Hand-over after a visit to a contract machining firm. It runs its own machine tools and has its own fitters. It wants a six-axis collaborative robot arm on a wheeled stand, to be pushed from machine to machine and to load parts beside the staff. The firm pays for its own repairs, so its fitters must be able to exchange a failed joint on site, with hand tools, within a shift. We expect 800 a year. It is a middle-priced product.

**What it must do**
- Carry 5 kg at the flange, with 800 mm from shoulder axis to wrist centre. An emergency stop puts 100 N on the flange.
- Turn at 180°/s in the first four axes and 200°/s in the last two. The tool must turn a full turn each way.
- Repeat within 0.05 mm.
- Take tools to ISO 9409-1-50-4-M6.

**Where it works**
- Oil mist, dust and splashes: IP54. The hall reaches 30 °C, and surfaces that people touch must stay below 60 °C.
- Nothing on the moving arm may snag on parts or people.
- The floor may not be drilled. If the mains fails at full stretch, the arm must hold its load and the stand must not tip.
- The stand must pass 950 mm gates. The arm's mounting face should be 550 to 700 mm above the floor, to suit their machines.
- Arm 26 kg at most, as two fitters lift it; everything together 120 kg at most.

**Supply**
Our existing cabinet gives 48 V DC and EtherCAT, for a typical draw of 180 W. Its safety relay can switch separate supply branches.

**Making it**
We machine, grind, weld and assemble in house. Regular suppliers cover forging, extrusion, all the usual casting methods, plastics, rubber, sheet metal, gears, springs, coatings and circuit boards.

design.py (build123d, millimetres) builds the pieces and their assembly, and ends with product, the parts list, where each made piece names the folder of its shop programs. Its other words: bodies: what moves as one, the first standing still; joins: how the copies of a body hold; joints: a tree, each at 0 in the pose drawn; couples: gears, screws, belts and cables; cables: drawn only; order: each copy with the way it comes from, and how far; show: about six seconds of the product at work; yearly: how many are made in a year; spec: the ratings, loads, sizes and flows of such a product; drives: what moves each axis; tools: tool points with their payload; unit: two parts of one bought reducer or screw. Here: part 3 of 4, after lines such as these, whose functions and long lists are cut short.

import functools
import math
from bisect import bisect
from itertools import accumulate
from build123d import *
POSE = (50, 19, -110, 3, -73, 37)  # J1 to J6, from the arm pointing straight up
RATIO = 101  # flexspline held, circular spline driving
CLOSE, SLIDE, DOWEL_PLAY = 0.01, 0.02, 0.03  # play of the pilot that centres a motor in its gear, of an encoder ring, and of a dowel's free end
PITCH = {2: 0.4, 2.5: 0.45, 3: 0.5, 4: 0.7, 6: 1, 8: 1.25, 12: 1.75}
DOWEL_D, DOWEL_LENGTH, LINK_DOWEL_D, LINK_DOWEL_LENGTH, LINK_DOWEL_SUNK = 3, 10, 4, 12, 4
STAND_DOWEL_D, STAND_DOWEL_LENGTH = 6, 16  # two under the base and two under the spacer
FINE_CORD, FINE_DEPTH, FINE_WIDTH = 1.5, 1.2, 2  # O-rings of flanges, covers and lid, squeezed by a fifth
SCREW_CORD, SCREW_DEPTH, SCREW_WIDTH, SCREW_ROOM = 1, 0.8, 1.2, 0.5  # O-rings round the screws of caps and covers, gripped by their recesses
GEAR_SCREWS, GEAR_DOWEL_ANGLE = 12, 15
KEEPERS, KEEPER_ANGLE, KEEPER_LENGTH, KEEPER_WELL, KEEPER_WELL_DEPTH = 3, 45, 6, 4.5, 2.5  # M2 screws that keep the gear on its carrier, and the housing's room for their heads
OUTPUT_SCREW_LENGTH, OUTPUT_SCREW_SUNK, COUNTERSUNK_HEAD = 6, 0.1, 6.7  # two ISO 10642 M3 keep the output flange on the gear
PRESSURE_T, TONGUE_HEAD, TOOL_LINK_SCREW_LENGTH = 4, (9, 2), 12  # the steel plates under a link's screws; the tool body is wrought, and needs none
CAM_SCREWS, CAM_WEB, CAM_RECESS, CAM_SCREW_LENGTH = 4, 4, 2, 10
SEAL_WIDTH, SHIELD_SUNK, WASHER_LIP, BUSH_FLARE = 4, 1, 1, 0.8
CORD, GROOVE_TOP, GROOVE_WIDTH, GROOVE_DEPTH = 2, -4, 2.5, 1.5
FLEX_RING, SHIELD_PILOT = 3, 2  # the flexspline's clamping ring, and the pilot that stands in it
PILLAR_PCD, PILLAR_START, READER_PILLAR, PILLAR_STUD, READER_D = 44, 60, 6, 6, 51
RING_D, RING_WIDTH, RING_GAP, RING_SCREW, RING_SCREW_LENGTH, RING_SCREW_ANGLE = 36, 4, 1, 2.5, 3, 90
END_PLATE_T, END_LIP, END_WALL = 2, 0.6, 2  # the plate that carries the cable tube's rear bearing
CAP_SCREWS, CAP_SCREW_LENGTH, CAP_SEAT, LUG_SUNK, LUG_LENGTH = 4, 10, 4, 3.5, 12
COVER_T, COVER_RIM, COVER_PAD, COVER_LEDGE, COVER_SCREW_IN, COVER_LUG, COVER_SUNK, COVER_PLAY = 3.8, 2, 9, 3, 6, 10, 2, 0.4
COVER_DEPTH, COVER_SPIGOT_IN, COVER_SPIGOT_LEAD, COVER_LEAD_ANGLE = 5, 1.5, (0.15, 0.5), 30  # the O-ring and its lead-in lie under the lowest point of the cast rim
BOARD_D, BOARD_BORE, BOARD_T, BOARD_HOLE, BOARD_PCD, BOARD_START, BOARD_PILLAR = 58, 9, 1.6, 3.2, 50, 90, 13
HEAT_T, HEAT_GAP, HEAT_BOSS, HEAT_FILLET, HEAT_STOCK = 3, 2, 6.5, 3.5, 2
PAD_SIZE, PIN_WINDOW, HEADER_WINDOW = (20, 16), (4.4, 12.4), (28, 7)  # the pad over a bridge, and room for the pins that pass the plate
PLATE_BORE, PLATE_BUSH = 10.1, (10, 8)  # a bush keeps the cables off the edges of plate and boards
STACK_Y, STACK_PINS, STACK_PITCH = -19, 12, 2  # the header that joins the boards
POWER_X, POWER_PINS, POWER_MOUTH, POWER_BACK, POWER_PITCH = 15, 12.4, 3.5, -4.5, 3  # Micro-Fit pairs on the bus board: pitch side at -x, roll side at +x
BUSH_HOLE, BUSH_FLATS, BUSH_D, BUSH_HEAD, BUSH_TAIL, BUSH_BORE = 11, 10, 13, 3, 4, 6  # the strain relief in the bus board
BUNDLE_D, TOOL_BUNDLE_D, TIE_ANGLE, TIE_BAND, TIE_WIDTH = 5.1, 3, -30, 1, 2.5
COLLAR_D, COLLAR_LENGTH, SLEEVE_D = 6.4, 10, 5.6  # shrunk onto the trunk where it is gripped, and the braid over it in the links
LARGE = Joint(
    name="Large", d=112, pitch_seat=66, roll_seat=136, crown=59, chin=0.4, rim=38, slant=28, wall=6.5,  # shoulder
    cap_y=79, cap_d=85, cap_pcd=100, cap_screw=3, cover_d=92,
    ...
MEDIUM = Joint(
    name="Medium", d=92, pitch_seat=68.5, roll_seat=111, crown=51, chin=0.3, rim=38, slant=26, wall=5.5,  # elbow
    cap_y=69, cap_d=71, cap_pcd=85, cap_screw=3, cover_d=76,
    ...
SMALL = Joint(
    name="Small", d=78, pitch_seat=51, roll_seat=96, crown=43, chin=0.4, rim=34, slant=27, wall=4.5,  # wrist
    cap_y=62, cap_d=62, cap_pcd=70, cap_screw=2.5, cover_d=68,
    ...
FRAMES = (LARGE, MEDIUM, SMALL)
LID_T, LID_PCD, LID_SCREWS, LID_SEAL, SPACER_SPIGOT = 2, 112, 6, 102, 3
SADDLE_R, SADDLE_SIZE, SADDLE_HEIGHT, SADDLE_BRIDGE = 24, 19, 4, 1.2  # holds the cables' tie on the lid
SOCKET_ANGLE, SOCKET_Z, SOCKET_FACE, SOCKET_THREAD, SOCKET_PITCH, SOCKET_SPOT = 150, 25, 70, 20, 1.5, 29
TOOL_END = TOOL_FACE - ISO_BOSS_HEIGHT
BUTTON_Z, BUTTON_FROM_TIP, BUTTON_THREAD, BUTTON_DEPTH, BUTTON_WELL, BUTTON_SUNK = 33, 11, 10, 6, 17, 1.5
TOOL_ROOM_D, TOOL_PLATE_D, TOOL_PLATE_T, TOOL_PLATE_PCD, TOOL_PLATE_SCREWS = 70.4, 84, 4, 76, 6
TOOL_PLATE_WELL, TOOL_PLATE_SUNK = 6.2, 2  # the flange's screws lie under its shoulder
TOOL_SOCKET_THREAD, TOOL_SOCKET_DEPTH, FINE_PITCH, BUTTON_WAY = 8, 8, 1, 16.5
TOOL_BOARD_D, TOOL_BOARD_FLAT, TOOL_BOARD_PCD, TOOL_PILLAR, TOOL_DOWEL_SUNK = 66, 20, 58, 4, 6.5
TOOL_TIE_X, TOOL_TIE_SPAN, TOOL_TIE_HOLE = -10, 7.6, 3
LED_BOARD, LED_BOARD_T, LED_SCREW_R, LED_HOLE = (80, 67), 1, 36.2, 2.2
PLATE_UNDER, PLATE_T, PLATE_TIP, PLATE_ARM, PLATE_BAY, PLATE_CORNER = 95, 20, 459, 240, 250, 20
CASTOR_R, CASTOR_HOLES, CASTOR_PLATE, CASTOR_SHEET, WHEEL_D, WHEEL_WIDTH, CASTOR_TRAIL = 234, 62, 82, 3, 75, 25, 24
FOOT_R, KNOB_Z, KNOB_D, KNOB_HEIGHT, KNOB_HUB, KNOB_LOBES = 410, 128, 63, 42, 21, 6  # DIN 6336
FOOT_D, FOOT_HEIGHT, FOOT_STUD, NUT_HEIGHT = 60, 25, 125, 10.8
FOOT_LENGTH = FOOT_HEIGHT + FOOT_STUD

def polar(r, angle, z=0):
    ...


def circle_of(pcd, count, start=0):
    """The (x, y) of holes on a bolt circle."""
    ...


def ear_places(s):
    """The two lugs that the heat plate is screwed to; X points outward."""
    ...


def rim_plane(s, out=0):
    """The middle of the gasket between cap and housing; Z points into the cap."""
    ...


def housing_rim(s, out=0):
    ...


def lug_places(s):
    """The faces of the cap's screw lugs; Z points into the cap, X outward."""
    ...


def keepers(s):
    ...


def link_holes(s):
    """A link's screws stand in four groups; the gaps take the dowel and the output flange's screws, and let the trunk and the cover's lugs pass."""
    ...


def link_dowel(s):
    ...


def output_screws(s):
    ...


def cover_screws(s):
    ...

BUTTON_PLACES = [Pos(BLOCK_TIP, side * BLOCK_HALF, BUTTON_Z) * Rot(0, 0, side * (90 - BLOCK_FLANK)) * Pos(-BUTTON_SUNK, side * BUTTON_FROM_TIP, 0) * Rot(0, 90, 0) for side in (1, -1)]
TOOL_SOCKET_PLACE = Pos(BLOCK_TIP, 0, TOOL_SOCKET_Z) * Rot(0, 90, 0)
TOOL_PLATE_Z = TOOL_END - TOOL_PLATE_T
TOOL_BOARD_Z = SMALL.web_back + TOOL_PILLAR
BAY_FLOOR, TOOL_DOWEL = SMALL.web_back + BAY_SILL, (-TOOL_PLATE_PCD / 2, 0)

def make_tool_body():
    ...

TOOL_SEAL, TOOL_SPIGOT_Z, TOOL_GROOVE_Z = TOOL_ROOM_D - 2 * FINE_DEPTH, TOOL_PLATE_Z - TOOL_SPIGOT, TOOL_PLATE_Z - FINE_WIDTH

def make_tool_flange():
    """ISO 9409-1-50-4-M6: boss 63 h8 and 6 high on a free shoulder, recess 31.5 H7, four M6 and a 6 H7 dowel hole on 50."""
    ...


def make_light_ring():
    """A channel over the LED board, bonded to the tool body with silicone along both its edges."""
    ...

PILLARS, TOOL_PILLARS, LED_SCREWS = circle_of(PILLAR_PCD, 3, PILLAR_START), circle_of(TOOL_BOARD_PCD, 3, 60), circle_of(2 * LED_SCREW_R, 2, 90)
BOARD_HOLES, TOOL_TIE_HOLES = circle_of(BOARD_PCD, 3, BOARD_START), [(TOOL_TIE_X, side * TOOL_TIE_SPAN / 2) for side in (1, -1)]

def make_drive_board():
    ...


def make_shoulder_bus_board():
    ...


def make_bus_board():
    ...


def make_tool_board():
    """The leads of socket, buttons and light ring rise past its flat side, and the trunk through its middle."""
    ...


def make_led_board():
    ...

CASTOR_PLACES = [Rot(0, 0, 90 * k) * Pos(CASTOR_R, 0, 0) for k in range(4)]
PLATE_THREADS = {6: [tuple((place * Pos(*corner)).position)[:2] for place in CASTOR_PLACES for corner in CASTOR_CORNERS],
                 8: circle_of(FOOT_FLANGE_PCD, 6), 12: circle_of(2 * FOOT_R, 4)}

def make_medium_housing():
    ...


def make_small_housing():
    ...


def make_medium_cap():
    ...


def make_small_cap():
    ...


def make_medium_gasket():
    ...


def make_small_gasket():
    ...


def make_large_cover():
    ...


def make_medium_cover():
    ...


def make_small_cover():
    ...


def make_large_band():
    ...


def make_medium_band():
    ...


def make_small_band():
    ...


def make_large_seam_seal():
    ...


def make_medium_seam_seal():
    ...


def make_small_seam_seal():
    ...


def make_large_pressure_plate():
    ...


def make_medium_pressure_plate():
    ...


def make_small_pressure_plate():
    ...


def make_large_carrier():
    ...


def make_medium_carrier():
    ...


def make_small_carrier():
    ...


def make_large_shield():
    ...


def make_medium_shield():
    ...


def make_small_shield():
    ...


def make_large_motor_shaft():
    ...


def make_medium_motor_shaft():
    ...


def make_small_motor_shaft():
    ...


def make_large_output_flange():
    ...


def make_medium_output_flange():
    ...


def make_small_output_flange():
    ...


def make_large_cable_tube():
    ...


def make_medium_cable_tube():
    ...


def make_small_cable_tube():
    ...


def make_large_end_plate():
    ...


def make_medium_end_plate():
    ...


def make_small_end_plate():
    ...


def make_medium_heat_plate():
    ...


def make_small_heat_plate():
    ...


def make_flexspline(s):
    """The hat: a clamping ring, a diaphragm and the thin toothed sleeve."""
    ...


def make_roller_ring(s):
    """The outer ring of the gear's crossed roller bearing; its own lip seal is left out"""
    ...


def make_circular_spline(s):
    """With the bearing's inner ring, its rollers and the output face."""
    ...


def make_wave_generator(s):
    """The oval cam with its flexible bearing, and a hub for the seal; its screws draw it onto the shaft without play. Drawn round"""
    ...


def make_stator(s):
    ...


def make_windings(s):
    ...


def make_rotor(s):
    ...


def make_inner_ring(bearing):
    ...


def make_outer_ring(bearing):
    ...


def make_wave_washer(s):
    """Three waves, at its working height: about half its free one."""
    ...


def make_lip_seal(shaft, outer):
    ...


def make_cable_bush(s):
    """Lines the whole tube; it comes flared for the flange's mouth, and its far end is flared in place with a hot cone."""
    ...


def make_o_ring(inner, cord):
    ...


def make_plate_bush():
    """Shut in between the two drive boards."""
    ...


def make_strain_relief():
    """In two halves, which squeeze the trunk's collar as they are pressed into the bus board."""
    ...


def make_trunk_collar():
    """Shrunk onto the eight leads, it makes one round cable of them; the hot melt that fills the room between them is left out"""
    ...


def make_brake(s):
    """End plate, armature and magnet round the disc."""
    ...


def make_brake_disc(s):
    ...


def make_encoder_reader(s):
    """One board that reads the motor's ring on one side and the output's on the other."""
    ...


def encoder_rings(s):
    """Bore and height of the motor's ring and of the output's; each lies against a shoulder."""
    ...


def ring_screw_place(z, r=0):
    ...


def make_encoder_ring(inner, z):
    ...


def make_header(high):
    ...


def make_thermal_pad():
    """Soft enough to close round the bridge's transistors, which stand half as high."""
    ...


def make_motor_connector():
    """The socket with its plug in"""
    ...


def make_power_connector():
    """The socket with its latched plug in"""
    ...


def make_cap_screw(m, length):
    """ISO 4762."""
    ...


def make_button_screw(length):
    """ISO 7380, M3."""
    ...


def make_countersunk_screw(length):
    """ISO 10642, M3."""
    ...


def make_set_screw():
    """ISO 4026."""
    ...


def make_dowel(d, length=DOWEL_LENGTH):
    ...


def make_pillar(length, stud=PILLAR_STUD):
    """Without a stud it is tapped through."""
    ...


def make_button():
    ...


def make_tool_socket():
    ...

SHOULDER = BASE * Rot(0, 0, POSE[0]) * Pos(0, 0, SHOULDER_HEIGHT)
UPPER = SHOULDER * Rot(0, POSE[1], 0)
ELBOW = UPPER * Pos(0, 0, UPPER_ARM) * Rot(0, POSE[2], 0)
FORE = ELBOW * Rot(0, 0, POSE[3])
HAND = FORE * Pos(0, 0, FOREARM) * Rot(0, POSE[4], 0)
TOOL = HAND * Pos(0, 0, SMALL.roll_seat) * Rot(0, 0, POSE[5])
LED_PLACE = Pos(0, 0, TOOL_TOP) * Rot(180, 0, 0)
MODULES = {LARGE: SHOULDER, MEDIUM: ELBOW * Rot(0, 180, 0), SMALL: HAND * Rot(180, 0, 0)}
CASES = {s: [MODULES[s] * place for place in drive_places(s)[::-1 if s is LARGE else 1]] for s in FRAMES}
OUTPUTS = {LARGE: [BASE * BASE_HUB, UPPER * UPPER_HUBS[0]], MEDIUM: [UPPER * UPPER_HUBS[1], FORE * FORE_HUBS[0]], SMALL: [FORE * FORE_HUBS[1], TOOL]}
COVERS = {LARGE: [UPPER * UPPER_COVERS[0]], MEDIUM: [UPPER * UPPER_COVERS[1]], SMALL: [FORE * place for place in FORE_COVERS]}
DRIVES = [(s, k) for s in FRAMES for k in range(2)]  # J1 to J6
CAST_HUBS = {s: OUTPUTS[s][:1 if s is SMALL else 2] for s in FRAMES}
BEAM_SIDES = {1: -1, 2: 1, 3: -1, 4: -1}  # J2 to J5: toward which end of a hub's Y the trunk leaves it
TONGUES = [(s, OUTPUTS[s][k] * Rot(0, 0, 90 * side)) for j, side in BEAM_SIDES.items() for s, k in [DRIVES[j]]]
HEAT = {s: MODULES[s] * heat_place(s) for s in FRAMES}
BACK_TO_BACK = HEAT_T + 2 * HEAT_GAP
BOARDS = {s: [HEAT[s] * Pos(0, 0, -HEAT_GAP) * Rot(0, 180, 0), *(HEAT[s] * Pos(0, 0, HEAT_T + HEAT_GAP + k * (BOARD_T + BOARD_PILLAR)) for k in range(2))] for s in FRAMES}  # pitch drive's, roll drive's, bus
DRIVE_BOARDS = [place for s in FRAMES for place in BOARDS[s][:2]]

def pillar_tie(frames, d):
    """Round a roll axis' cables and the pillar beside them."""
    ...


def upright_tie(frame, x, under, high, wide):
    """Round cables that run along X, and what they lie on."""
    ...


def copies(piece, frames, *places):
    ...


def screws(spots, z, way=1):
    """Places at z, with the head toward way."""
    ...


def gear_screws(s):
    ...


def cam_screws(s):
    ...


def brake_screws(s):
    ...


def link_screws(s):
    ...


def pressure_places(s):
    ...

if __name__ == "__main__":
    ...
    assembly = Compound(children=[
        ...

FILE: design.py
        *copies(make_o_ring(LARGE.cover_seal, FINE_CORD), COVERS[LARGE], Pos(0, 0, FINE_WIDTH / 2 - COVER_DEPTH)),  # Large cover seal
        *copies(make_large_cover(), COVERS[LARGE]),  # Large cover
        *copies(make_large_band(), CASES[LARGE]),  # Large band
        *copies(make_large_seam_seal(), OUTPUTS[LARGE]),  # Large seam seal
        *copies(make_large_pressure_plate(), pressure_places(LARGE)),  # Large pressure plate
        *copies(make_large_carrier(), CASES[LARGE]),  # Large carrier
        *copies(make_large_shield(), CASES[LARGE]),  # Large shield
        *copies(make_large_motor_shaft(), CASES[LARGE]),  # Large motor shaft
        *copies(make_large_output_flange(), OUTPUTS[LARGE]),  # Large output flange
        *copies(make_large_cable_tube(), OUTPUTS[LARGE]),  # Large cable tube
        *copies(make_cable_bush(LARGE), OUTPUTS[LARGE]),  # Large cable bush
        *copies(make_flexspline(LARGE), CASES[LARGE]),  # Large flexspline
        *copies(make_roller_ring(LARGE), CASES[LARGE]),  # Large roller ring
        *copies(make_circular_spline(LARGE), OUTPUTS[LARGE]),  # Large circular spline
        *copies(make_wave_generator(LARGE), CASES[LARGE]),  # Large wave generator
        *copies(make_stator(LARGE), CASES[LARGE]),  # Large stator
        *copies(make_windings(LARGE), CASES[LARGE]),  # Large windings
        *copies(make_rotor(LARGE), CASES[LARGE]),  # Large rotor
        *copies(make_wave_washer(LARGE), CASES[LARGE]),  # Large wave washer
        *copies(make_brake(LARGE), CASES[LARGE]),  # Large brake
        *copies(make_brake_disc(LARGE), CASES[LARGE]),  # Large brake disc
        *copies(make_encoder_reader(LARGE), CASES[LARGE]),  # Large encoder reader
        *copies(make_encoder_ring(*encoder_rings(LARGE)[0]), CASES[LARGE]),  # Large motor encoder ring
        *copies(make_encoder_ring(*encoder_rings(LARGE)[1]), CASES[LARGE]),  # Large output encoder ring
        *copies(make_large_end_plate(), CASES[LARGE]),  # Large end plate
        *copies(make_inner_ring(LARGE.tail), CASES[LARGE], Pos(0, 0, LARGE.tail_z)),  # Large tube bearing inner ring
        *copies(make_outer_ring(LARGE.tail), CASES[LARGE], Pos(0, 0, LARGE.tail_z)),  # Large tube bearing outer ring
        *copies(make_inner_ring(LARGE.front), CASES[LARGE], Pos(0, 0, LARGE.front_z)),  # Large front bearing inner ring
        *copies(make_outer_ring(LARGE.front), CASES[LARGE], Pos(0, 0, LARGE.front_z)),  # Large front bearing outer ring
        *copies(make_inner_ring(LARGE.rear), CASES[LARGE], Pos(0, 0, LARGE.rear_z)),  # Large rear bearing inner ring
        *copies(make_outer_ring(LARGE.rear), CASES[LARGE], Pos(0, 0, LARGE.rear_z)),  # Large rear bearing outer ring
        *copies(make_lip_seal(LARGE.front[0], LARGE.shaft_seal), CASES[LARGE], Pos(0, 0, LARGE.nose_top - SEAL_WIDTH)),  # Large shaft seal
        *copies(make_lip_seal(*LARGE.hub_seal), OUTPUTS[LARGE], Pos(0, 0, LARGE.disc_under + SEAL_WIDTH) * Rot(180, 0, 0)),  # Large hub seal
        *copies(make_o_ring(LARGE.cup_d - 2 * GROOVE_DEPTH, CORD), CASES[LARGE], Pos(0, 0, GROOVE_TOP - GROOVE_WIDTH / 2)),  # Large O-ring
        *copies(make_o_ring(LARGE.flange_seal, FINE_CORD), OUTPUTS[LARGE], Pos(0, 0, LARGE.web_front - FINE_DEPTH / 2)),  # Large flange seal
        *copies(make_o_ring(LARGE.shield_d, FINE_CORD), CASES[LARGE], Pos(0, 0, LARGE.carrier_t - FINE_DEPTH / 2)),  # Large gear seal
        *gear_screws(LARGE),  # Large gear screw
        *cam_screws(LARGE),  # Large cam screw
        *brake_screws(LARGE),  # Large brake screw
        *link_screws(LARGE),  # Large link screw

        MODULES[MEDIUM] * make_medium_housing(),  # Medium housing-1
        MODULES[MEDIUM] * Location(housing_rim(MEDIUM)) * make_medium_gasket(),  # Medium gasket-1
        MODULES[MEDIUM] * make_medium_cap(),  # Medium cap-1
        HEAT[MEDIUM] * make_medium_heat_plate(),  # Medium heat plate-1
        *copies(make_cap_screw(MEDIUM.cap_screw, CAP_SCREW_LENGTH), [MODULES[MEDIUM] * place for place in lug_places(MEDIUM)], Pos(0, 0, CAP_SEAT)),  # Medium cap screw
        *copies(make_o_ring(MEDIUM.cap_screw + SCREW_ROOM, SCREW_CORD), [MODULES[MEDIUM] * place for place in lug_places(MEDIUM)], Pos(0, 0, SCREW_DEPTH / 2)),  # Medium cap screw seal
        *copies(make_o_ring(MEDIUM.cover_seal, FINE_CORD), COVERS[MEDIUM], Pos(0, 0, FINE_WIDTH / 2 - COVER_DEPTH)),  # Medium cover seal
        *copies(make_medium_cover(), COVERS[MEDIUM]),  # Medium cover
        *copies(make_medium_band(), CASES[MEDIUM]),  # Medium band
        *copies(make_medium_seam_seal(), OUTPUTS[MEDIUM]),  # Medium seam seal
        *copies(make_medium_pressure_plate(), pressure_places(MEDIUM)),  # Medium pressure plate

        *copies(make_medium_carrier(), CASES[MEDIUM]),  # Medium carrier
        *copies(make_medium_shield(), CASES[MEDIUM]),  # Medium shield
        *copies(make_medium_motor_shaft(), CASES[MEDIUM]),  # Medium motor shaft
        *copies(make_medium_output_flange(), OUTPUTS[MEDIUM]),  # Medium output flange
        *copies(make_medium_cable_tube(), OUTPUTS[MEDIUM]),  # Medium cable tube
        *copies(make_cable_bush(MEDIUM), OUTPUTS[MEDIUM]),  # Medium cable bush
        *copies(make_flexspline(MEDIUM), CASES[MEDIUM]),  # Medium flexspline
        *copies(make_roller_ring(MEDIUM), CASES[MEDIUM]),  # Medium roller ring
        *copies(make_circular_spline(MEDIUM), OUTPUTS[MEDIUM]),  # Medium circular spline
        *copies(make_wave_generator(MEDIUM), CASES[MEDIUM]),  # Medium wave generator
        *copies(make_stator(MEDIUM), CASES[MEDIUM]),  # Medium stator
        *copies(make_windings(MEDIUM), CASES[MEDIUM]),  # Medium windings
        *copies(make_rotor(MEDIUM), CASES[MEDIUM]),  # Medium rotor
        *copies(make_wave_washer(MEDIUM), CASES[MEDIUM]),  # Medium wave washer
        *copies(make_brake(MEDIUM), CASES[MEDIUM]),  # Medium brake
        *copies(make_brake_disc(MEDIUM), CASES[MEDIUM]),  # Medium brake disc
        *copies(make_encoder_reader(MEDIUM), CASES[MEDIUM]),  # Medium encoder reader
        *copies(make_encoder_ring(*encoder_rings(MEDIUM)[0]), CASES[MEDIUM]),  # Medium motor encoder ring
        *copies(make_encoder_ring(*encoder_rings(MEDIUM)[1]), CASES[MEDIUM]),  # Medium output encoder ring
        *copies(make_medium_end_plate(), CASES[MEDIUM]),  # Medium end plate
        *copies(make_inner_ring(MEDIUM.tail), CASES[MEDIUM], Pos(0, 0, MEDIUM.tail_z)),  # Medium tube bearing inner ring
        *copies(make_outer_ring(MEDIUM.tail), CASES[MEDIUM], Pos(0, 0, MEDIUM.tail_z)),  # Medium tube bearing outer ring
        *copies(make_inner_ring(MEDIUM.front), CASES[MEDIUM], Pos(0, 0, MEDIUM.front_z)),  # Medium front bearing inner ring
        *copies(make_outer_ring(MEDIUM.front), CASES[MEDIUM], Pos(0, 0, MEDIUM.front_z)),  # Medium front bearing outer ring
        *copies(make_inner_ring(MEDIUM.rear), CASES[MEDIUM], Pos(0, 0, MEDIUM.rear_z)),  # Medium rear bearing inner ring
        *copies(make_outer_ring(MEDIUM.rear), CASES[MEDIUM], Pos(0, 0, MEDIUM.rear_z)),  # Medium rear bearing outer ring
        *copies(make_lip_seal(MEDIUM.front[0], MEDIUM.shaft_seal), CASES[MEDIUM], Pos(0, 0, MEDIUM.nose_top - SEAL_WIDTH)),  # Medium shaft seal
        *copies(make_lip_seal(*MEDIUM.hub_seal), OUTPUTS[MEDIUM], Pos(0, 0, MEDIUM.disc_under + SEAL_WIDTH) * Rot(180, 0, 0)),  # Medium hub seal
        *copies(make_o_ring(MEDIUM.cup_d - 2 * GROOVE_DEPTH, CORD), CASES[MEDIUM], Pos(0, 0, GROOVE_TOP - GROOVE_WIDTH / 2)),  # Medium O-ring
        *copies(make_o_ring(MEDIUM.flange_seal, FINE_CORD), OUTPUTS[MEDIUM], Pos(0, 0, MEDIUM.web_front - FINE_DEPTH / 2)),  # Medium flange seal
        *copies(make_o_ring(MEDIUM.shield_d, FINE_CORD), CASES[MEDIUM], Pos(0, 0, MEDIUM.carrier_t - FINE_DEPTH / 2)),  # Medium gear seal
        *gear_screws(MEDIUM),  # Medium gear screw
        *cam_screws(MEDIUM),  # Medium cam screw
        *brake_screws(MEDIUM),  # Medium brake screw
        *link_screws(MEDIUM),  # Medium link screw

        MODULES[SMALL] * make_small_housing(),  # Small housing-1
        MODULES[SMALL] * Location(housing_rim(SMALL)) * make_small_gasket(),  # Small gasket-1
        MODULES[SMALL] * make_small_cap(),  # Small cap-1
        HEAT[SMALL] * make_small_heat_plate(),  # Small heat plate-1
        *copies(make_cap_screw(SMALL.cap_screw, CAP_SCREW_LENGTH), [MODULES[SMALL] * place for place in lug_places(SMALL)], Pos(0, 0, CAP_SEAT)),  # Small cap screw
        *copies(make_o_ring(SMALL.cap_screw + SCREW_ROOM, SCREW_CORD), [MODULES[SMALL] * place for place in lug_places(SMALL)], Pos(0, 0, SCREW_DEPTH / 2)),  # Small cap screw seal
        *copies(make_o_ring(SMALL.cover_seal, FINE_CORD), COVERS[SMALL], Pos(0, 0, FINE_WIDTH / 2 - COVER_DEPTH)),  # Small cover seal
        *copies(make_small_cover(), COVERS[SMALL]),  # Small cover
        *copies(make_small_band(), CASES[SMALL]),  # Small band
        *copies(make_small_seam_seal(), OUTPUTS[SMALL]),  # Small seam seal
        *copies(make_small_pressure_plate(), pressure_places(SMALL)),  # Small pressure plate
        *copies(make_small_carrier(), CASES[SMALL]),  # Small carrier
        *copies(make_small_shield(), CASES[SMALL]),  # Small shield
        *copies(make_small_motor_shaft(), CASES[SMALL]),  # Small motor shaft
        *copies(make_small_output_flange(), OUTPUTS[SMALL]),  # Small output flange
        *copies(make_small_cable_tube(), OUTPUTS[SMALL]),  # Small cable tube
        *copies(make_cable_bush(SMALL), OUTPUTS[SMALL]),  # Small cable bush
        *copies(make_flexspline(SMALL), CASES[SMALL]),  # Small flexspline
        *copies(make_roller_ring(SMALL), CASES[SMALL]),  # Small roller ring
        *copies(make_circular_spline(SMALL), OUTPUTS[SMALL]),  # Small circular spline
        *copies(make_wave_generator(SMALL), CASES[SMALL]),  # Small wave generator
        *copies(make_stator(SMALL), CASES[SMALL]),  # Small stator
        *copies(make_windings(SMALL), CASES[SMALL]),  # Small windings
        *copies(make_rotor(SMALL), CASES[SMALL]),  # Small rotor
        *copies(make_wave_washer(SMALL), CASES[SMALL]),  # Small wave washer
        *copies(make_brake(SMALL), CASES[SMALL]),  # Small brake
        *copies(make_brake_disc(SMALL), CASES[SMALL]),  # Small brake disc
        *copies(make_encoder_reader(SMALL), CASES[SMALL]),  # Small encoder reader
        *copies(make_encoder_ring(*encoder_rings(SMALL)[0]), CASES[SMALL]),  # Small motor encoder ring
        *copies(make_encoder_ring(*encoder_rings(SMALL)[1]), CASES[SMALL]),  # Small output encoder ring
        *copies(make_small_end_plate(), CASES[SMALL]),  # Small end plate
        *copies(make_inner_ring(SMALL.tail), CASES[SMALL], Pos(0, 0, SMALL.tail_z)),  # Small tube bearing inner ring
        *copies(make_outer_ring(SMALL.tail), CASES[SMALL], Pos(0, 0, SMALL.tail_z)),  # Small tube bearing outer ring
        *copies(make_inner_ring(SMALL.front), CASES[SMALL], Pos(0, 0, SMALL.front_z)),  # Small front bearing inner ring
        *copies(make_outer_ring(SMALL.front), CASES[SMALL], Pos(0, 0, SMALL.front_z)),  # Small front bearing outer ring
        *copies(make_inner_ring(SMALL.rear), CASES[SMALL], Pos(0, 0, SMALL.rear_z)),  # Small rear bearing inner ring
        *copies(make_outer_ring(SMALL.rear), CASES[SMALL], Pos(0, 0, SMALL.rear_z)),  # Small rear bearing outer ring
        *copies(make_lip_seal(SMALL.front[0], SMALL.shaft_seal), CASES[SMALL], Pos(0, 0, SMALL.nose_top - SEAL_WIDTH)),  # Small shaft seal
        *copies(make_lip_seal(*SMALL.hub_seal), OUTPUTS[SMALL], Pos(0, 0, SMALL.disc_under + SEAL_WIDTH) * Rot(180, 0, 0)),  # Small hub seal
        *copies(make_o_ring(SMALL.cup_d - 2 * GROOVE_DEPTH, CORD), CASES[SMALL], Pos(0, 0, GROOVE_TOP - GROOVE_WIDTH / 2)),  # Small O-ring
        *copies(make_o_ring(SMALL.flange_seal, FINE_CORD), OUTPUTS[SMALL], Pos(0, 0, SMALL.web_front - FINE_DEPTH / 2)),  # Small flange seal
        *copies(make_o_ring(SMALL.shield_d, FINE_CORD), CASES[SMALL], Pos(0, 0, SMALL.carrier_t - FINE_DEPTH / 2)),  # Small gear seal
        *gear_screws(SMALL),  # Small gear screw
        *cam_screws(SMALL),  # Small cam screw
        *brake_screws(SMALL),  # Small brake screw
        *link_screws(SMALL),  # Small link screw

        *copies(make_dowel(DOWEL_D), [CASES[s][k] * Pos(polar(s.pcd / 2, GEAR_DOWEL_ANGLE, -DOWEL_LENGTH / 2)) for s, k in DRIVES]),  # Housing dowel
        *copies(make_cap_screw(2, KEEPER_LENGTH), [CASES[s][k] * place for s, k in DRIVES for place in screws(keepers(s), 0, -1)]),  # Keeper screw
        *copies(make_dowel(LINK_DOWEL_D, LINK_DOWEL_LENGTH), [OUTPUTS[s][k] * Pos(*link_dowel(s), s.out - LINK_DOWEL_SUNK) for s, k in DRIVES]),  # Link dowel
        *copies(make_countersunk_screw(OUTPUT_SCREW_LENGTH), [OUTPUTS[s][k] * place for s, k in DRIVES for place in screws(output_screws(s), s.web_front - OUTPUT_SCREW_SUNK)]),  # Output screw
        *copies(make_pillar(READER_PILLAR), [CASES[s][k] * place for s, k in DRIVES for z in (s.brake_under, s.reader_under) for place in screws(PILLARS, z, -1)]),  # Reader pillar
        *copies(make_button_screw(6), [CASES[s][k] * place for s, k in DRIVES for place in screws(PILLARS, s.end_top - END_PLATE_T, -1)]),  # End screw
        *copies(make_set_screw(), [CASES[s][k] * ring_screw_place(z, (seat - play) / 2 + RING_SCREW_LENGTH) for s, k in DRIVES for (seat, z), play in zip(encoder_rings(s), (SLIDE, CLOSE))]),  # Ring screw
        *copies(make_cap_screw(3, 8), [HEAT[s] * place for s in FRAMES for place in ear_places(s)], Pos(0, 0, HEAT_T)),  # Heat plate screw
        *copies(make_drive_board(), DRIVE_BOARDS),  # Drive board
        *copies(make_thermal_pad(), DRIVE_BOARDS),  # Thermal pad
        *copies(make_plate_bush(), HEAT.values()),  # Plate bush
        *copies(make_motor_connector(), DRIVE_BOARDS),  # Motor connector
        *copies(make_header(BACK_TO_BACK), [BOARDS[s][0] for s in FRAMES], Pos(0, 0, -BACK_TO_BACK)),  # Short header
        *copies(make_header(BOARD_PILLAR), [BOARDS[s][1] for s in FRAMES], Pos(0, 0, BOARD_T)),  # Stacking header
        *copies(make_cap_screw(3, 16), [BOARDS[s][0] for s in FRAMES], *screws(BOARD_HOLES, BOARD_T)),  # Stack screw
        *copies(make_pillar(BOARD_PILLAR, 0), [BOARDS[s][1] for s in FRAMES], *screws(BOARD_HOLES, BOARD_T)),  # Board pillar
        BOARDS[LARGE][2] * make_shoulder_bus_board(),  # Shoulder bus board-1
        *copies(make_bus_board(), [BOARDS[s][2] for s in FRAMES[1:]]),  # Bus board
        *copies(make_power_connector(), [BOARDS[s][2] for s in FRAMES], Pos(-POWER_X, 0, 0), Pos(POWER_X, 0, 0)),  # Power connector
        *copies(make_button_screw(6), [BOARDS[s][2] for s in FRAMES], *screws(BOARD_HOLES, BOARD_T)),  # Board screw
        *copies(make_strain_relief(), [BOARDS[s][2] for s in FRAMES]),  # Strain relief
        *copies(make_trunk_collar(), [BOARDS[s][2] for s in FRAMES], Pos(0, 0, BOARD_T + BUSH_HEAD - COLLAR_LENGTH)),  # Bush collar
        *copies(make_trunk_collar(), [frame * Pos(s.tie_r - TIE_WIDTH, 0, s.trunk_z) * Rot(0, 90, 0) for s, frame in TONGUES]),  # Hub collar
        *[upright_tie(frame, s.tie_r, s.web_back, PRESSURE_T + COLLAR_D, COLLAR_D) for s, frame in TONGUES],  # Hub tie
        *pillar_tie(FRAMES[:2], BUNDLE_D),  # Cable tie
        *pillar_tie(FRAMES[2:], TOOL_BUNDLE_D),  # Wrist tie
        *copies(make_button_screw(8), [cover * place for s in FRAMES for cover in COVERS[s] for place in screws(cover_screws(s), -COVER_SUNK)]),  # Cover screw
        *copies(make_o_ring(3 + SCREW_ROOM, SCREW_CORD), [cover * place for s in FRAMES for cover in COVERS[s] for place in screws(cover_screws(s), SCREW_DEPTH / 2 - COVER_DEPTH)]),  # Cover screw seal

        TOOL * make_tool_body(),  # Tool body-1
        *copies(make_cap_screw(SMALL.link_screw, TOOL_LINK_SCREW_LENGTH), [TOOL], *screws(link_holes(SMALL), SMALL.web_back)),  # Tool link screw
        TOOL * make_tool_flange(),  # Tool flange-1
        TOOL * Pos(0, 0, TOOL_GROOVE_Z + FINE_WIDTH / 2) * make_o_ring(TOOL_SEAL, FINE_CORD),  # Tool seal-1
        TOOL * Pos(*TOOL_DOWEL, TOOL_PLATE_Z - TOOL_DOWEL_SUNK) * make_dowel(DOWEL_D),  # Tool dowel-1
        *copies(make_button_screw(8), [TOOL], *screws(circle_of(TOOL_PLATE_PCD, TOOL_PLATE_SCREWS, 30), TOOL_END - TOOL_PLATE_SUNK)),  # Flange screw
        TOOL * make_light_ring(),  # Light ring-1
        TOOL * LED_PLACE * make_led_board(),  # LED board-1
        *copies(make_cap_screw(2, 5), [TOOL * LED_PLACE], *screws(LED_SCREWS, LED_BOARD_T)),  # LED screw
        *copies(make_pillar(TOOL_PILLAR, 4), [TOOL], *screws(TOOL_PILLARS, SMALL.web_back)),  # Tool pillar
        TOOL * Pos(0, 0, TOOL_BOARD_Z) * make_tool_board(),  # Tool board-1
        *copies(make_button_screw(4), [TOOL], *screws(TOOL_PILLARS, TOOL_BOARD_Z + BOARD_T)),  # Tool board screw
        upright_tie(TOOL, TOOL_TIE_X, TOOL_BOARD_Z, BOARD_T + 1.3, TOOL_TIE_SPAN - TIE_BAND),  # Tool tie-1
        *copies(make_button(), [TOOL], *BUTTON_PLACES),  # Button
        TOOL * TOOL_SOCKET_PLACE * make_tool_socket(),  # Tool socket-1
    ])


# ---- The product

AXES = ["J1", "J2", "J3", "J4", "J5", "J6"]
LINKS = ["base", "shoulder", "upper arm", "elbow", "forearm", "wrist", "tool"]
HOUSED_IN = [LINKS[k] for k in (1, 1, 3, 3, 5, 5)]
TURNS = [LINKS[k] for k in (0, 2, 2, 4, 4, 6)]  # the link on each gear's output
MODULE_BODY = {LARGE: "shoulder", MEDIUM: "elbow", SMALL: "wrist"}
UP, DOWN = [0, 0, 1], [0, 0, -1]


def point(frame, *at):
    return [round(v, 3) for v in (frame * Pos(*at)).position]


def heading(frame, *way):
    return [round(v, 5) for v in ((frame * Pos(*way)).position - frame.position).normalized()]


def numbered(piece, count, batch=0):
    return [f"{piece}-{batch * count + k + 1}" for k in range(count)]


def of(j, *pieces, count=1):
    """The copies that belong to the drive of axis j."""
    s, k = DRIVES[j]
    return [copy for piece in pieces for copy in numbered(f"{s.name} {piece}", count, k)]


def screws_of_link(j):
    s, k = DRIVES[j]
    return of(j, "link screw", count=s.link_screws) if k < len(CAST_HUBS[s]) else numbered("Tool link screw", s.link_screws)


def plates_of_link(j):
    s, k = DRIVES[j]
    return of(j, "pressure plate", count=2) * (k < len(CAST_HUBS[s]))


def made(name, material, finish, **more):
    return {name: {"folder": name.lower().replace(" ", "_"), "material": material, "finish": finish, **more}}


def bought(name, what, material=None, finish=None, grams=None, **more):
    return {name: {"bought": what, **{k: v for k, v in dict(material=material, finish=finish, grams=grams).items() if v}, **more}}


def threads(m, spots, z0, z1, place=Pos(), male=False, pitch=None):
    return [{"male": male, "d": m, "pitch": pitch or PITCH[m], "from": point(place, x, y, z0), "to": point(place, x, y, z1)} for x, y in spots]


def pillar(name, length, stud=PILLAR_STUD):
    ends = threads(3, [(0, 0)], 0, -stud, male=True) * bool(stud) + threads(3, [(0, 0)], length, 0.8 * bool(stud))
    kind = f"male-female, M3 x {length} + {stud}" if stud else f"female-female, M3 x {length}"
    return bought(name, f"hexagon standoff, {kind}", "brass", "brass", round(0.16 * length + 0.06 * stud, 1), threads=ends)


def cable_tie(name):
    return bought(name, f"cable tie {TIE_WIDTH} x 100, nylon, 80 N", "pa66", "white plastic", 0.2, flexible=True)


def header(name, high):
    return bought(name, f"board stacking connector 2 x {STACK_PINS}, {STACK_PITCH} pitch, {high} high, 3 A a pin", "PBT", "black plastic", 2)


def o_ring(name, inner, cord):
    return bought(name, f"ORING {inner:g}x{cord}", "rubber NBR")


def frame_pieces(s):
    n, g = s.name, s.grams
    gear = f"strain wave reducer, high-torque hat unit {s.size} on crossed rollers, {RATIO} to 1, flange {s.flange_d}, bore {s.shaft_bore}"
    motor = f"frameless torque motor {s.stator} x {s.stack}, bore {s.rotor_bore}, {s.torque} N m, 48 V, {s.amps} A, {s.rpm} rpm"
    brake = f"spring-applied hollow brake {s.brake_torque} N m, 24 V 6 W, held at 12 V, closes in 15 ms against 33 V, bore {s.rear[0]}, {s.brake_d} x {s.brake_t}"
    lip_seal = lambda shaft, outer: f"rotary shaft seal {shaft} x {outer} x {SEAL_WIDTH}, one lip without a spring, nbr"
    encoder = f"dual absolute magnetic ring encoder, 17 and 19 bit with non-volatile turn counter, 5 V, bores {s.ring_seat:g} and {s.tail[0]}"
    magnet_ring = lambda name, inner, z: bought(f"{n} {name} encoder ring", encoder, "steel with magnetic rubber", "blackened steel", round((RING_D ** 2 - inner ** 2) * RING_WIDTH * 0.0055),
                                                threads=threads(RING_SCREW, [(0, 0)], RING_D / 2, inner / 2, ring_screw_place(z)))
    pieces = (made(f"{n} housing", "aluminium A356", "white paint") | made(f"{n} cap", "PC-ABS", "black plastic") | made(f"{n} cover", "PC-ABS", "black plastic")
              | made(f"{n} gasket", "rubber NBR", "black rubber") | made(f"{n} band", "aluminium 6061-T6", "chrome")
              | made(f"{n} carrier", "aluminium 6061-T6", "aluminium") | made(f"{n} shield", "aluminium 6061-T6", "aluminium")
              | made(f"{n} motor shaft", "alloy steel 42CrMo4", "steel") | made(f"{n} output flange", "aluminium 7075-T6", "aluminium")
              | made(f"{n} cable tube", "stainless steel 304", "stainless steel")
              | made(f"{n} end plate", "aluminium 6061-T6", "aluminium") | made(f"{n} heat plate", "aluminium 6061-T6", "aluminium")
              | made(f"{n} seam seal", "rubber NBR", "black rubber") | made(f"{n} pressure plate", "structural steel S355", "blackened steel")
              | bought(f"{n} flexspline", gear, "alloy steel", "bright steel", g["flexspline"], threads=threads(2, keepers(s), s.carrier_t, s.carrier_t + FLEX_RING))
              | bought(f"{n} roller ring", gear, "bearing steel", "grey steel", g["ring"])
              | bought(f"{n} circular spline", gear, "bearing steel", "bright steel", g["spline"],
                       threads=threads(s.link_screw, link_holes(s), s.out, s.disc_under + 0.6) + threads(3, output_screws(s), s.out, s.disc_under + 0.6))
              | bought(f"{n} wave generator", gear, "bearing steel", "blackened steel", g["cam"])
              | bought(f"{n} stator", motor, "laminated silicon steel", "steel", g["stack"]) | bought(f"{n} windings", motor, "copper, potted", "copper", g["windings"])
              | bought(f"{n} rotor", motor, "steel ring with neodymium magnets", "nickel", g["rotor"])
              | bought(f"{n} brake", brake, "steel", "zinc steel", g["brake"], threads=threads(3, PILLARS, s.brake_under, s.brake_under + PILLAR_STUD + 1))
              | bought(f"{n} brake disc", brake, "steel with friction lining", "blackened steel", g["disc"])
              | bought(f"{n} encoder reader", encoder, "glass-epoxy board", "green", 10)
              | magnet_ring("motor", *encoder_rings(s)[0]) | magnet_ring("output", *encoder_rings(s)[1])
              | bought(f"{n} wave washer", f"wave spring washer for bearing {s.rear[3]}, {s.washer[0]} x {s.washer[1]} x {s.washer[2]}, {s.washer[4]} N", "spring steel", "bright steel", flexible=True)
              | bought(f"{n} shaft seal", lip_seal(s.front[0], s.shaft_seal), "rubber NBR", "black rubber", 3)
              | bought(f"{n} hub seal", lip_seal(*s.hub_seal), "rubber NBR", "black rubber", 3)
              | bought(f"{n} cable bush", f"cable bush, flared PTFE tube {s.tube[1]} x {s.tube[1] - 1}", "PTFE", "white plastic", round(s.tube[1] ** 2 / 40, 1))
              | o_ring(f"{n} O-ring", s.cup_d - 2 * GROOVE_DEPTH, CORD) | o_ring(f"{n} flange seal", s.flange_seal, FINE_CORD) | o_ring(f"{n} gear seal", s.shield_d, FINE_CORD)
              | o_ring(f"{n} cover seal", s.cover_seal, FINE_CORD) | o_ring(f"{n} cap screw seal", s.cap_screw + SCREW_ROOM, SCREW_CORD)
              | bought(f"{n} cap screw", f"ISO4762 M{s.cap_screw}x{CAP_SCREW_LENGTH}", finish="zinc steel") | bought(f"{n} gear screw", f"ISO4762 M{s.screw}x{s.screw_length}")
              | bought(f"{n} cam screw", f"ISO4762 M{s.cam_screw}x{CAM_SCREW_LENGTH}") | bought(f"{n} brake screw", f"ISO4762 M3x{s.brake_screw_length}")
              | bought(f"{n} link screw", f"ISO4762 M{s.link_screw}x{s.link_screw_length}"))
    for end, (inner, outer, width, number) in (("front", s.front), ("rear", s.rear), ("tube", s.tail)):
        for side, share in (("inner", 1 / 3), ("outer", 2 / 3)):
            what = f"ball bearing {number}-2RZ{'' if end == 'tube' else ' C3'}, {inner} x {outer} x {width}"  # a motor shaft's are pressed on, so they have the wider clearance
            pieces |= bought(f"{n} {end} bearing {side} ring", what, "bearing steel", "bright steel", round(share * (outer ** 2 - inner ** 2) * width / 250, 1))
    return pieces


CASTOR = f"swivel castor, top plate {CASTOR_PLATE} x {CASTOR_PLATE}, {WHEEL_D} x {WHEEL_WIDTH} polyurethane, 75 kg"
COLLAR = f"heat-shrink sleeve 9/3, lined with hot melt, {COLLAR_LENGTH} long"
CONNECTOR = "rectangular connector 3A hybrid, panel socket M20 with locking lever, and cable plug with gland, 48 V 16 A, 4 power and 4 data pins"
PIECES = (
    made("Floor plate", "mild steel S235", "#e4e6dc paint") | made("Foot flange", "mild steel S235", "#e4e6dc paint") | made("Column", "mild steel S235", "#e4e6dc paint")
    | made("Head flange", "mild steel S235", "#e4e6dc paint") | made("Hook", "mild steel S235", "#e4e6dc paint")
    | made("Spacer", "aluminium 6061-T6", "black anodised") | made("Hatch", "aluminium 6061-T6", "black anodised")
    | made("Base", "aluminium A356", "white paint") | made("Upper arm", "aluminium A356", "white paint") | made("Forearm", "aluminium A356", "white paint")
    | made("Base lid", "aluminium 5052-H32", "aluminium") | made("Tool body", "aluminium 6061-T6", "grey anodised") | made("Tool flange", "aluminium 7075-T6", "grey anodised") | made("Light ring", "PC", "#46e070 plastic")
    | made("Drive board", "FR4", "green") | made("Shoulder bus board", "FR4", "green") | made("Bus board", "FR4", "green") | made("Tool board", "FR4", "green") | made("LED board", "FR4", "green")
    | frame_pieces(LARGE) | frame_pieces(MEDIUM) | frame_pieces(SMALL)
    | o_ring("Lid seal", LID_SEAL, FINE_CORD) | o_ring("Tool seal", TOOL_SEAL, FINE_CORD) | o_ring("Cover screw seal", 3 + SCREW_ROOM, SCREW_CORD)
    | bought("Strain relief", f"split strain relief bush for a double-D hole {BUSH_HOLE} x {BUSH_FLATS}, cable {BUSH_BORE} to {BUSH_BORE + 0.5}, 1.6 mm panel", "rubber", "black rubber", 0.7)
    | bought("Bush collar", COLLAR, "polyolefin rubber", "black rubber", 0.2) | bought("Hub collar", COLLAR, "polyolefin rubber", "black rubber", 0.2)
    | bought("Plate bush", f"cable bush, PTFE tube {PLATE_BUSH[0]} x {PLATE_BUSH[1]}, {BACK_TO_BACK} long", "PTFE", "white plastic", 0.4)
    | cable_tie("Cable tie") | cable_tie("Wrist tie") | cable_tie("Base tie") | cable_tie("Tool tie") | cable_tie("Hub tie")
    | bought("Saddle", f"cable tie mount {SADDLE_SIZE} x {SADDLE_SIZE}, for bonding", "ABS", "white plastic", 0.8)
    | bought("Thermal pad", f"thermal gap pad {PAD_SIZE[0]} x {PAD_SIZE[1]} x {HEAT_GAP}, ultra soft, insulating, 3 W/mK", "silicone", "grey rubber", 2)
    | bought("Motor connector", "connector pair MR30, board socket and plug, keyed, 3 poles, 30 A peak", "PA66", "yellow plastic", 3)
    | bought("Power connector", "connector pair Micro-Fit 3.0, board socket and crimp plug, keyed and latched, 2 x 3 poles, 8.5 A a pole", "PA66", "black plastic", 3)
    | bought("Castor plate", CASTOR, "steel", "zinc steel", 180) | bought("Castor fork", CASTOR, "steel", "zinc steel", 170) | bought("Castor wheel", CASTOR, "polyurethane", "dark grey plastic", 110)
    | bought("Levelling foot", f"levelling foot M12 x {FOOT_STUD}, base {FOOT_D}, rubber pad, 500 kg", "steel", "zinc steel", 220, threads=threads(12, [(0, 0)], FOOT_LENGTH, FOOT_HEIGHT, male=True))
    | bought("Lock nut", "ISO4032 M12", finish="zinc steel")
    | bought("Star knob", f"star knob {KNOB_D}, M12 threaded bush, DIN 6336", "pa6, glass-filled", "black plastic", 80, threads=threads(12, [(0, 0)], 0, FOOT_LENGTH - KNOB_Z))
    | bought("Base socket", CONNECTOR, "zinc", "nickel", 55, threads=threads(SOCKET_THREAD, [(0, 0)], 0, -9, male=True, pitch=SOCKET_PITCH)) | bought("Base plug", CONNECTOR, "zinc", "nickel", 90)
    | bought("Tool socket", "circular connector M8, 8 pins, flush panel socket, 30 V, 1.5 A", "brass", "nickel", 3, threads=threads(TOOL_SOCKET_THREAD, [(0, 0)], 0, -TOOL_SOCKET_DEPTH, male=True, pitch=FINE_PITCH))
    | bought("Button", "sealed push button, M10 body, 24 V 0.1 A", "brass", "white plastic", 4, threads=threads(BUTTON_THREAD, [(0, 0)], 0, -BUTTON_DEPTH, male=True, pitch=FINE_PITCH))
    | header("Stacking header", BOARD_PILLAR) | header("Short header", BACK_TO_BACK)
    | bought("Housing dowel", f"ISO2338 {DOWEL_D}x{DOWEL_LENGTH}") | bought("Link dowel", f"ISO2338 {LINK_DOWEL_D}x{LINK_DOWEL_LENGTH}")
    | bought("Keeper screw", f"ISO4762 M2x{KEEPER_LENGTH}") | bought("Output screw", f"ISO10642 M3x{OUTPUT_SCREW_LENGTH}") | bought("Tool link screw", f"ISO4762 M{SMALL.link_screw}x{TOOL_LINK_SCREW_LENGTH}")
    | bought("Tool dowel", f"ISO2338 {DOWEL_D}x{DOWEL_LENGTH}") | bought("Stand dowel", f"ISO2338 {STAND_DOWEL_D}x{STAND_DOWEL_LENGTH}")
    | pillar("Reader pillar", READER_PILLAR) | pillar("Board pillar", BOARD_PILLAR, 0) | pillar("Tool pillar", TOOL_PILLAR, 4)
    | bought("Ring screw", f"ISO4026 M{RING_SCREW}x{RING_SCREW_LENGTH}") | bought("Heat plate screw", "ISO4762 M3x8") | bought("Stack screw", "ISO4762 M3x16")
    | bought("Castor screw", "ISO4762 M6x20") | bought("Column screw", "ISO4762 M8x30", finish="blackened steel") | bought("Spacer screw", "ISO4762 M8x60")
    | bought("Hatch screw", "ISO4762 M3x8", finish="blackened steel") | bought("Base screw", "ISO4762 M6x20") | bought("End screw", "ISO7380 M3x6")
    | bought("Board screw", "ISO7380 M3x6") | bought("Cover screw", "ISO7380 M3x8", finish="zinc steel") | bought("Flange screw", "ISO7380 M3x8")
    | bought("Lid screw", "ISO7380 M3x8") | bought("LED screw", "ISO4762 M2x5") | bought("Tool board screw", "ISO7380 M3x4"))

FRONT_BEARING, REAR_BEARING, TUBE_BEARING = ([f"{end} bearing {side} ring" for side in ("inner", "outer")] for end in ("front", "rear", "tube"))
BUS_BOARDS, ROLL_TIES = ["Shoulder bus board-1", *numbered("Bus board", 2)], [*numbered("Cable tie", 2), "Wrist tie-1"]
SEALED = ["Base-1", "Upper arm-1", "Upper arm-1", "Forearm-1", "Forearm-1", "Light ring-1"]  # what carries each seam's seal
BODIES = {link: [] for link in LINKS}
JOINS = [["Column-1", "Foot flange-1", "weld"], ["Column-1", "Head flange-1", "weld"], ["Hook-1", "Column-1", "weld"],  # MAG fillet welds
         ["Light ring-1", "Tool body-1", "glue"], ["Saddle-1", "Base lid-1", "glue"], ["Base tie-1", "Saddle-1", "tie"], ["Tool tie-1", "Tool board-1", "tie"],
         ["Tool dowel-1", "Tool body-1", "press"], *([f"Stand dowel-{k}", "Head flange-1" if k < 3 else "Spacer-1", "press"] for k in range(1, 5))]

# "glue" in the drives is anaerobic retaining compound; under a band it is a weak sealant that a strap wrench breaks, and behind a seam's seal cyanoacrylate.
# The faces between gear, output flange and link are degreased, and stay dry. The castings are hardened to T6 before they are machined.
# For service a drive comes apart with keys alone: end plate and encoder rings off, then the brake from behind, and output flange, tube and gear from the front.
# The gears' and links' screws are 12.9, at 4.5 N m for M4 and 2 N m for M3, and the gears' stand 2.75 diameters or more in the housings. Screws in metal get thread locker; those that hold plastic have a nylon patch.
for j, (s, k) in enumerate(DRIVES):
    BODIES[HOUSED_IN[j]] += (of(j, "band", "carrier", "shield", "flexspline", "roller ring", "stator", "windings", "wave washer", "brake", "encoder reader", "end plate", "shaft seal", "O-ring", "gear seal",
                                FRONT_BEARING[1], REAR_BEARING[1], TUBE_BEARING[1])
                             + of(j, "gear screw", count=GEAR_SCREWS) + of(j, "brake screw", count=3) + numbered("Housing dowel", 1, j) + numbered("Keeper screw", KEEPERS, j)
                             + numbered("Reader pillar", 6, j) + numbered("End screw", 3, j))
    BODIES[TURNS[j]] += (of(j, "circular spline", "output flange", "cable tube", "cable bush", "output encoder ring", "hub seal", "flange seal", "seam seal", TUBE_BEARING[0])
                         + screws_of_link(j) + plates_of_link(j) + numbered("Output screw", 2, j) + numbered("Link dowel", 1, j) + numbered("Ring screw", 1, 2 * j + 1))
    BODIES[f"{AXES[j]} rotor"] = (of(j, "motor shaft", "rotor", "wave generator", "brake disc", "motor encoder ring", FRONT_BEARING[0], REAR_BEARING[0])
                                  + of(j, "cam screw", count=CAM_SCREWS) + numbered("Ring screw", 1, 2 * j))
    JOINS += [[*of(j, a, b), how] for a, b, how in (
        ("stator", "carrier", "glue"), ("rotor", "motor shaft", "glue"), (REAR_BEARING[1], "carrier", "glue"),  # bonded under the wave washer's preload
        ("shield", "carrier", "glue"), ("band", "carrier", "glue"),
        ("cable bush", "cable tube", "stake"), ("cable bush", "output flange", "stake"),  # flared at both ends, like a tubular rivet
        ("cable tube", "output flange", "press"), (FRONT_BEARING[1], "shield", "press"), (TUBE_BEARING[1], "end plate", "press"),
        ("shaft seal", "shield", "press"), ("hub seal", "circular spline", "press"), (FRONT_BEARING[0], "motor shaft", "press"), (REAR_BEARING[0], "motor shaft", "press"))]
    JOINS += [[f"Housing dowel-{j + 1}", *of(j, "carrier"), "press"], [f"Link dowel-{j + 1}", *of(j, "circular spline"), "press"], [*of(j, "seam seal"), SEALED[j], "glue"],
              [f"Motor connector-{j + 1}", f"Drive board-{j + 1}", "solder"], [f"Thermal pad-{j + 1}", f"{s.name} heat plate-1", "glue"], [f"Power connector-{j + 1}", BUS_BOARDS[j // 2], "solder"]]
for m, s in enumerate(FRAMES):
    BODIES[MODULE_BODY[s]] += ([f"{s.name} {piece}-1" for piece in ("housing", "gasket", "cap", "heat plate")] + numbered(f"{s.name} cap screw", CAP_SCREWS) + numbered(f"{s.name} cap screw seal", CAP_SCREWS)
                               + [copy for count, pieces in enumerate((("Short header", "Stacking header", "Plate bush", "Strain relief", "Bush collar"), ("Drive board", "Thermal pad", "Motor connector", "Power connector", "Heat plate screw"),
                                                                       ("Stack screw", "Board pillar", "Board screw")), 1) for piece in pieces for copy in numbered(piece, count, m)] + [BUS_BOARDS[m], ROLL_TIES[m]])
    JOINS += [[f"{s.name} gasket-1", f"{s.name} housing-1", "glue"], [ROLL_TIES[m], f"Board pillar-{3 * m + 3}", "tie"], [f"Bush collar-{m + 1}", f"Strain relief-{m + 1}", "clamp"],
              [f"Short header-{m + 1}", f"Drive board-{2 * m + 1}", "solder"], [f"Stacking header-{m + 1}", f"Drive board-{2 * m + 2}", "solder"]]  # pairs: soldered pins, and their socket on the next board
for n, (j, side) in enumerate(BEAM_SIDES.items(), 1):
    BODIES[TURNS[j]] += [f"Hub collar-{n}", f"Hub tie-{n}"]
    JOINS += [[f"Hub tie-{n}", held, "tie"] for held in (plates_of_link(j)[side < 0], f"Hub collar-{n}")]
JOINS += [[f"Star knob-{k}", f"Levelling foot-{k}", "glue"] for k in range(1, 5)]  # thread locker
JOINS += [[f"Tool pillar-{k}", "Tool body-1", "glue"] for k in range(1, 4)]  # thread sealant: their holes go through
BODIES["upper arm"] += ["Upper arm-1", "Large cover-1", "Large cover seal-1", "Medium cover-1", "Medium cover seal-1", *numbered("Cover screw", 4), *numbered("Cover screw seal", 4)]
BODIES["forearm"] += ["Forearm-1", *numbered("Small cover", 2), *numbered("Small cover seal", 2), *numbered("Cover screw", 4, 1), *numbered("Cover screw seal", 4, 1)]
BODIES["tool"] += (["Tool body-1", "Tool flange-1", "Tool seal-1", "Light ring-1", "LED board-1", "Tool board-1", "Tool socket-1", "Tool dowel-1", "Tool tie-1"] + numbered("Flange screw", TOOL_PLATE_SCREWS)
                   + numbered("LED screw", 2) + numbered("Tool pillar", 3) + numbered("Tool board screw", 3) + numbered("Button", 2))

# Each drive allows a full turn each way, without stops. J2 and J3 would bring the arm onto its stand or itself long before that:
# the controller halts them by the whole pose, and a range can't say so
AXIS_FRAMES = ((SHOULDER, UP), (UPPER, [0, 1, 0]), (ELBOW, [0, 1, 0]), (FORE, UP), (HAND, [0, 1, 0]), (TOOL, UP))
JOINTS = [{"name": AXES[j], "type": "hinge", "on": LINKS[j], "moves": LINKS[j + 1], "at": point(CASES[s][k], 0, 0, s.out), "axis": heading(AXIS_FRAMES[j][0], *AXIS_FRAMES[j][1]),
           "range": [-360 - POSE[j], 360 - POSE[j]]} for j, (s, k) in enumerate(DRIVES)]
JOINTS += [{"name": f"{AXES[j]} rotor", "type": "hinge", "on": HOUSED_IN[j], "moves": f"{AXES[j]} rotor", "at": point(CASES[s][k], 0, 0, 0), "axis": JOINTS[j]["axis"]} for j, (s, k) in enumerate(DRIVES)]

# The stand rolls with its feet screwed up, and works with them down and locked. Screwed further down than drawn, they jack it off its castors
# Its feet bear 327 N m, and it isn't bolted down. The controller keeps J2 under 8 rad/s2: with 5 kg that tips with 200 N m at most.
# The brakes are no stronger than the stand allows: a stop by them alone, as when the mains fails, tips with 240 N m, and 270 with a cold gear.
FOOT_TURN = 4 * 360
for k, (place, (x, y)) in enumerate(zip(CASTOR_PLACES, PLATE_THREADS[12]), 1):
    fork, wheel, foot, nut = (f"{name} {k}" for name in ("castor", "wheel", "foot", "lock nut"))
    BODIES |= {fork: [f"Castor fork-{k}"], wheel: [f"Castor wheel-{k}"], foot: [f"Levelling foot-{k}", f"Star knob-{k}"], nut: [f"Lock nut-{k}"]}
    screw = {"type": "screw", "pitch": PITCH[12], "at": point(Pos(), x, y, PLATE_UNDER), "holds_by": [f"Lock nut-{k}", "Floor plate-1"]}
    JOINTS += [{"name": fork, "type": "hinge", "on": "base", "moves": fork, "at": point(place, 0, 0, PLATE_UNDER - 9), "axis": UP},
               {"name": wheel, "type": "hinge", "on": fork, "moves": wheel, "at": point(place, -CASTOR_TRAIL, 0, WHEEL_D / 2), "axis": heading(place, 0, 1, 0)},
               {"name": foot, "on": "base", "moves": foot, "axis": UP, "range": [0, FOOT_TURN], "after": {nut: FOOT_TURN}, **screw},
               {"name": nut, "on": foot, "moves": nut, "axis": DOWN, "range": [0, FOOT_TURN], **screw}]


# ---- Order of assembly

def put(what, frame=Pos(), way=UP, travel=30):
    return {"put": what, "from": heading(frame, *way), "travel": travel}


def sideways(piece, spots, lift):
    """Upright screws under an overhang come in from the side and go down."""
    return [{"put": [f"{piece}-{k + 1}"], "path": [[0, 0, lift], [round(2 * x, 1), round(2 * y, 1), 0], [0, 0, 600]]} for k, (x, y) in enumerate(spots)]


def cartridge_steps(j):
    """A drive is built on the bench, from the motor outward."""
    s, k = DRIVES[j]
    case, name = CASES[s][k], AXES[j]
    front, rear = (lambda what, travel=30, way=way: put(what, case, way, travel) for way in (UP, DOWN))
    lock = lambda ring: put(numbered("Ring screw", 1, 2 * j + ring), case * ring_screw_place(0), UP, 20)
    return [
        {"group": f"{name} shaft", "steps": [{"put": of(j, "motor shaft")}, rear(of(j, "rotor"), 80), rear(of(j, *REAR_BEARING), 45), front(of(j, *FRONT_BEARING))]},
        {"group": f"{name} shield", "steps": [{"put": of(j, "shield")}, front(of(j, "shaft seal"))]},
        {"group": f"{name} output", "steps": [{"put": of(j, "output flange")}, rear(of(j, "cable tube")), front(of(j, "cable bush"), 130), front(of(j, "flange seal"))]},
        {"group": f"{name} end plate", "steps": [{"put": of(j, "end plate")}, front(of(j, *TUBE_BEARING))]},
        {"group": f"{name} drive", "steps": [
            {"put": of(j, "carrier")}, rear(of(j, "O-ring"), 55), front(of(j, "stator", "windings"), 50), front(of(j, "wave washer"), 55),
            front([f"@{name} shaft"], 90), front([f"@{name} shield"]), front(of(j, "gear seal")), front(numbered("Housing dowel", 1, j)),
            rear(of(j, "brake", "brake disc"), 35), rear(of(j, "brake screw", count=3)), rear(of(j, "motor encoder ring")), lock(0),
            rear(numbered("Reader pillar", 3, 2 * j)), rear(of(j, "encoder reader")), rear(numbered("Reader pillar", 3, 2 * j + 1)),
            front(of(j, "flexspline", "roller ring", "circular spline", "wave generator"), 40), rear(numbered("Keeper screw", KEEPERS, j), 90), front(of(j, "cam screw", count=CAM_SCREWS)),
            front(of(j, "hub seal")), front(numbered("Link dowel", 1, j)), front([f"@{name} output"], 140), front(numbered("Output screw", 2, j)),
            rear(of(j, "output encoder ring")), lock(1), rear([f"@{name} end plate"]), rear(numbered("End screw", 3, j))]}]


def module_steps(m):
    """Two drives slide into a housing, plugs first, and the boards go in from the cap's side. The pitch drive's sockets stand clear of the rim where it is lowest;
    the roll drive's lie open from above, and are plugged before the bus board goes on."""
    s, steps = FRAMES[m], []
    for j in (2 * m, 2 * m + 1):
        case = CASES[s][j % 2]
        steps += [put([f"@{AXES[j]} drive"], case, UP, 95), put(of(j, "gear screw", count=GEAR_SCREWS), case), put(of(j, "band"), case, UP, 50)]
    top, under = (lambda what, travel=30, way=way: put(what, HEAT[s], way, travel) for way in (UP, DOWN))
    name, pitch, roll = MODULE_BODY[s], 2 * m + 1, 2 * m + 2
    steps += [top([f"@{name} drive boards"], 80), top(numbered("Heat plate screw", 2, m), 60), top([f"@{name} bus board"], 60), top(numbered("Board screw", 3, m))]
    boards = [{"group": f"{name} pitch board", "steps": [{"put": [f"Drive board-{pitch}"]}, under([f"Motor connector-{pitch}"]), top(numbered("Short header", 1, m))]},
              {"group": f"{name} roll board", "steps": [{"put": [f"Drive board-{roll}"]}, top([f"Motor connector-{roll}", *numbered("Stacking header", 1, m)])]},
              {"group": f"{name} bus board", "steps": [{"put": [BUS_BOARDS[m]]}, top(numbered("Power connector", 2, m))]},
              {"group": f"{name} drive boards", "steps": [{"put": [f"{s.name} heat plate-1"]}, under([f"Thermal pad-{pitch}"]), top([f"Thermal pad-{roll}"]), under([f"@{name} pitch board"]),
                                                          top(numbered("Plate bush", 1, m)), top([f"@{name} roll board"]), top(numbered("Board pillar", 3, m)), under(numbered("Stack screw", 3, m))]}]
    return [*cartridge_steps(2 * m), *cartridge_steps(2 * m + 1), *boards, {"group": name, "steps": [{"put": [f"{s.name} housing-1"]}, *steps]}]


def link_steps(j, what, way=UP):
    """What joins at axis j comes along it, and is screwed from the link's side. Then the trunk is led through, and tied to its tongue."""
    s, k = DRIVES[j]
    hub, travel = OUTPUTS[s][k], 70 if j == 3 else 50
    return [put([what], hub, way, 45), *(put([plate], hub, UP, travel) for plate in plates_of_link(j)), put(screws_of_link(j), hub, UP, travel),
            *({"put": [f"Hub {piece}-{j}"], "in_place": how} for piece, how in (("collar", "threaded"), ("tie", "tied")) if j in BEAM_SIDES)]


def seam_steps(*axes):
    """A link takes its seals before it is fitted."""
    return [put(of(j, "seam seal"), OUTPUTS[s][k], DOWN, 10) for j in axes for s, k in [DRIVES[j]]]


def cover_steps(n, s, k):
    """A cover takes its O-rings, and is screwed to its link."""
    place, name = COVERS[s][k], f"cover {n + 1}"
    return [{"group": name, "steps": [{"put": [f"{s.name} cover-{k + 1}"]}, put([f"{s.name} cover seal-{k + 1}", *numbered("Cover screw seal", 2, n)], place, DOWN)]},
            put([f"@{name}"], place, travel=12), put(numbered("Cover screw", 2, n), place, travel=12)]


def cap_steps(m, s):
    """The cables are plugged and tied, and the cap closes the module."""
    name, from_the_cap = f"{MODULE_BODY[s]} cap", lambda what: put(what, MODULES[s], [0, -1, 0], 75)
    return [put(numbered("Strain relief", 1, m), HEAT[s]), {"put": numbered("Bush collar", 1, m), "in_place": "threaded"}, {"put": [ROLL_TIES[m]], "in_place": "tied"},
            {"group": name, "steps": [{"put": [f"{s.name} cap-1"]}, put(numbered(f"{s.name} cap screw seal", CAP_SCREWS), MODULES[s], [0, 1, 0], 75)]},
            put([f"{s.name} gasket-1"], MODULES[s] * Location(rim_plane(s)), UP, 6), from_the_cap([f"@{name}"]), from_the_cap(numbered(f"{s.name} cap screw", CAP_SCREWS))]
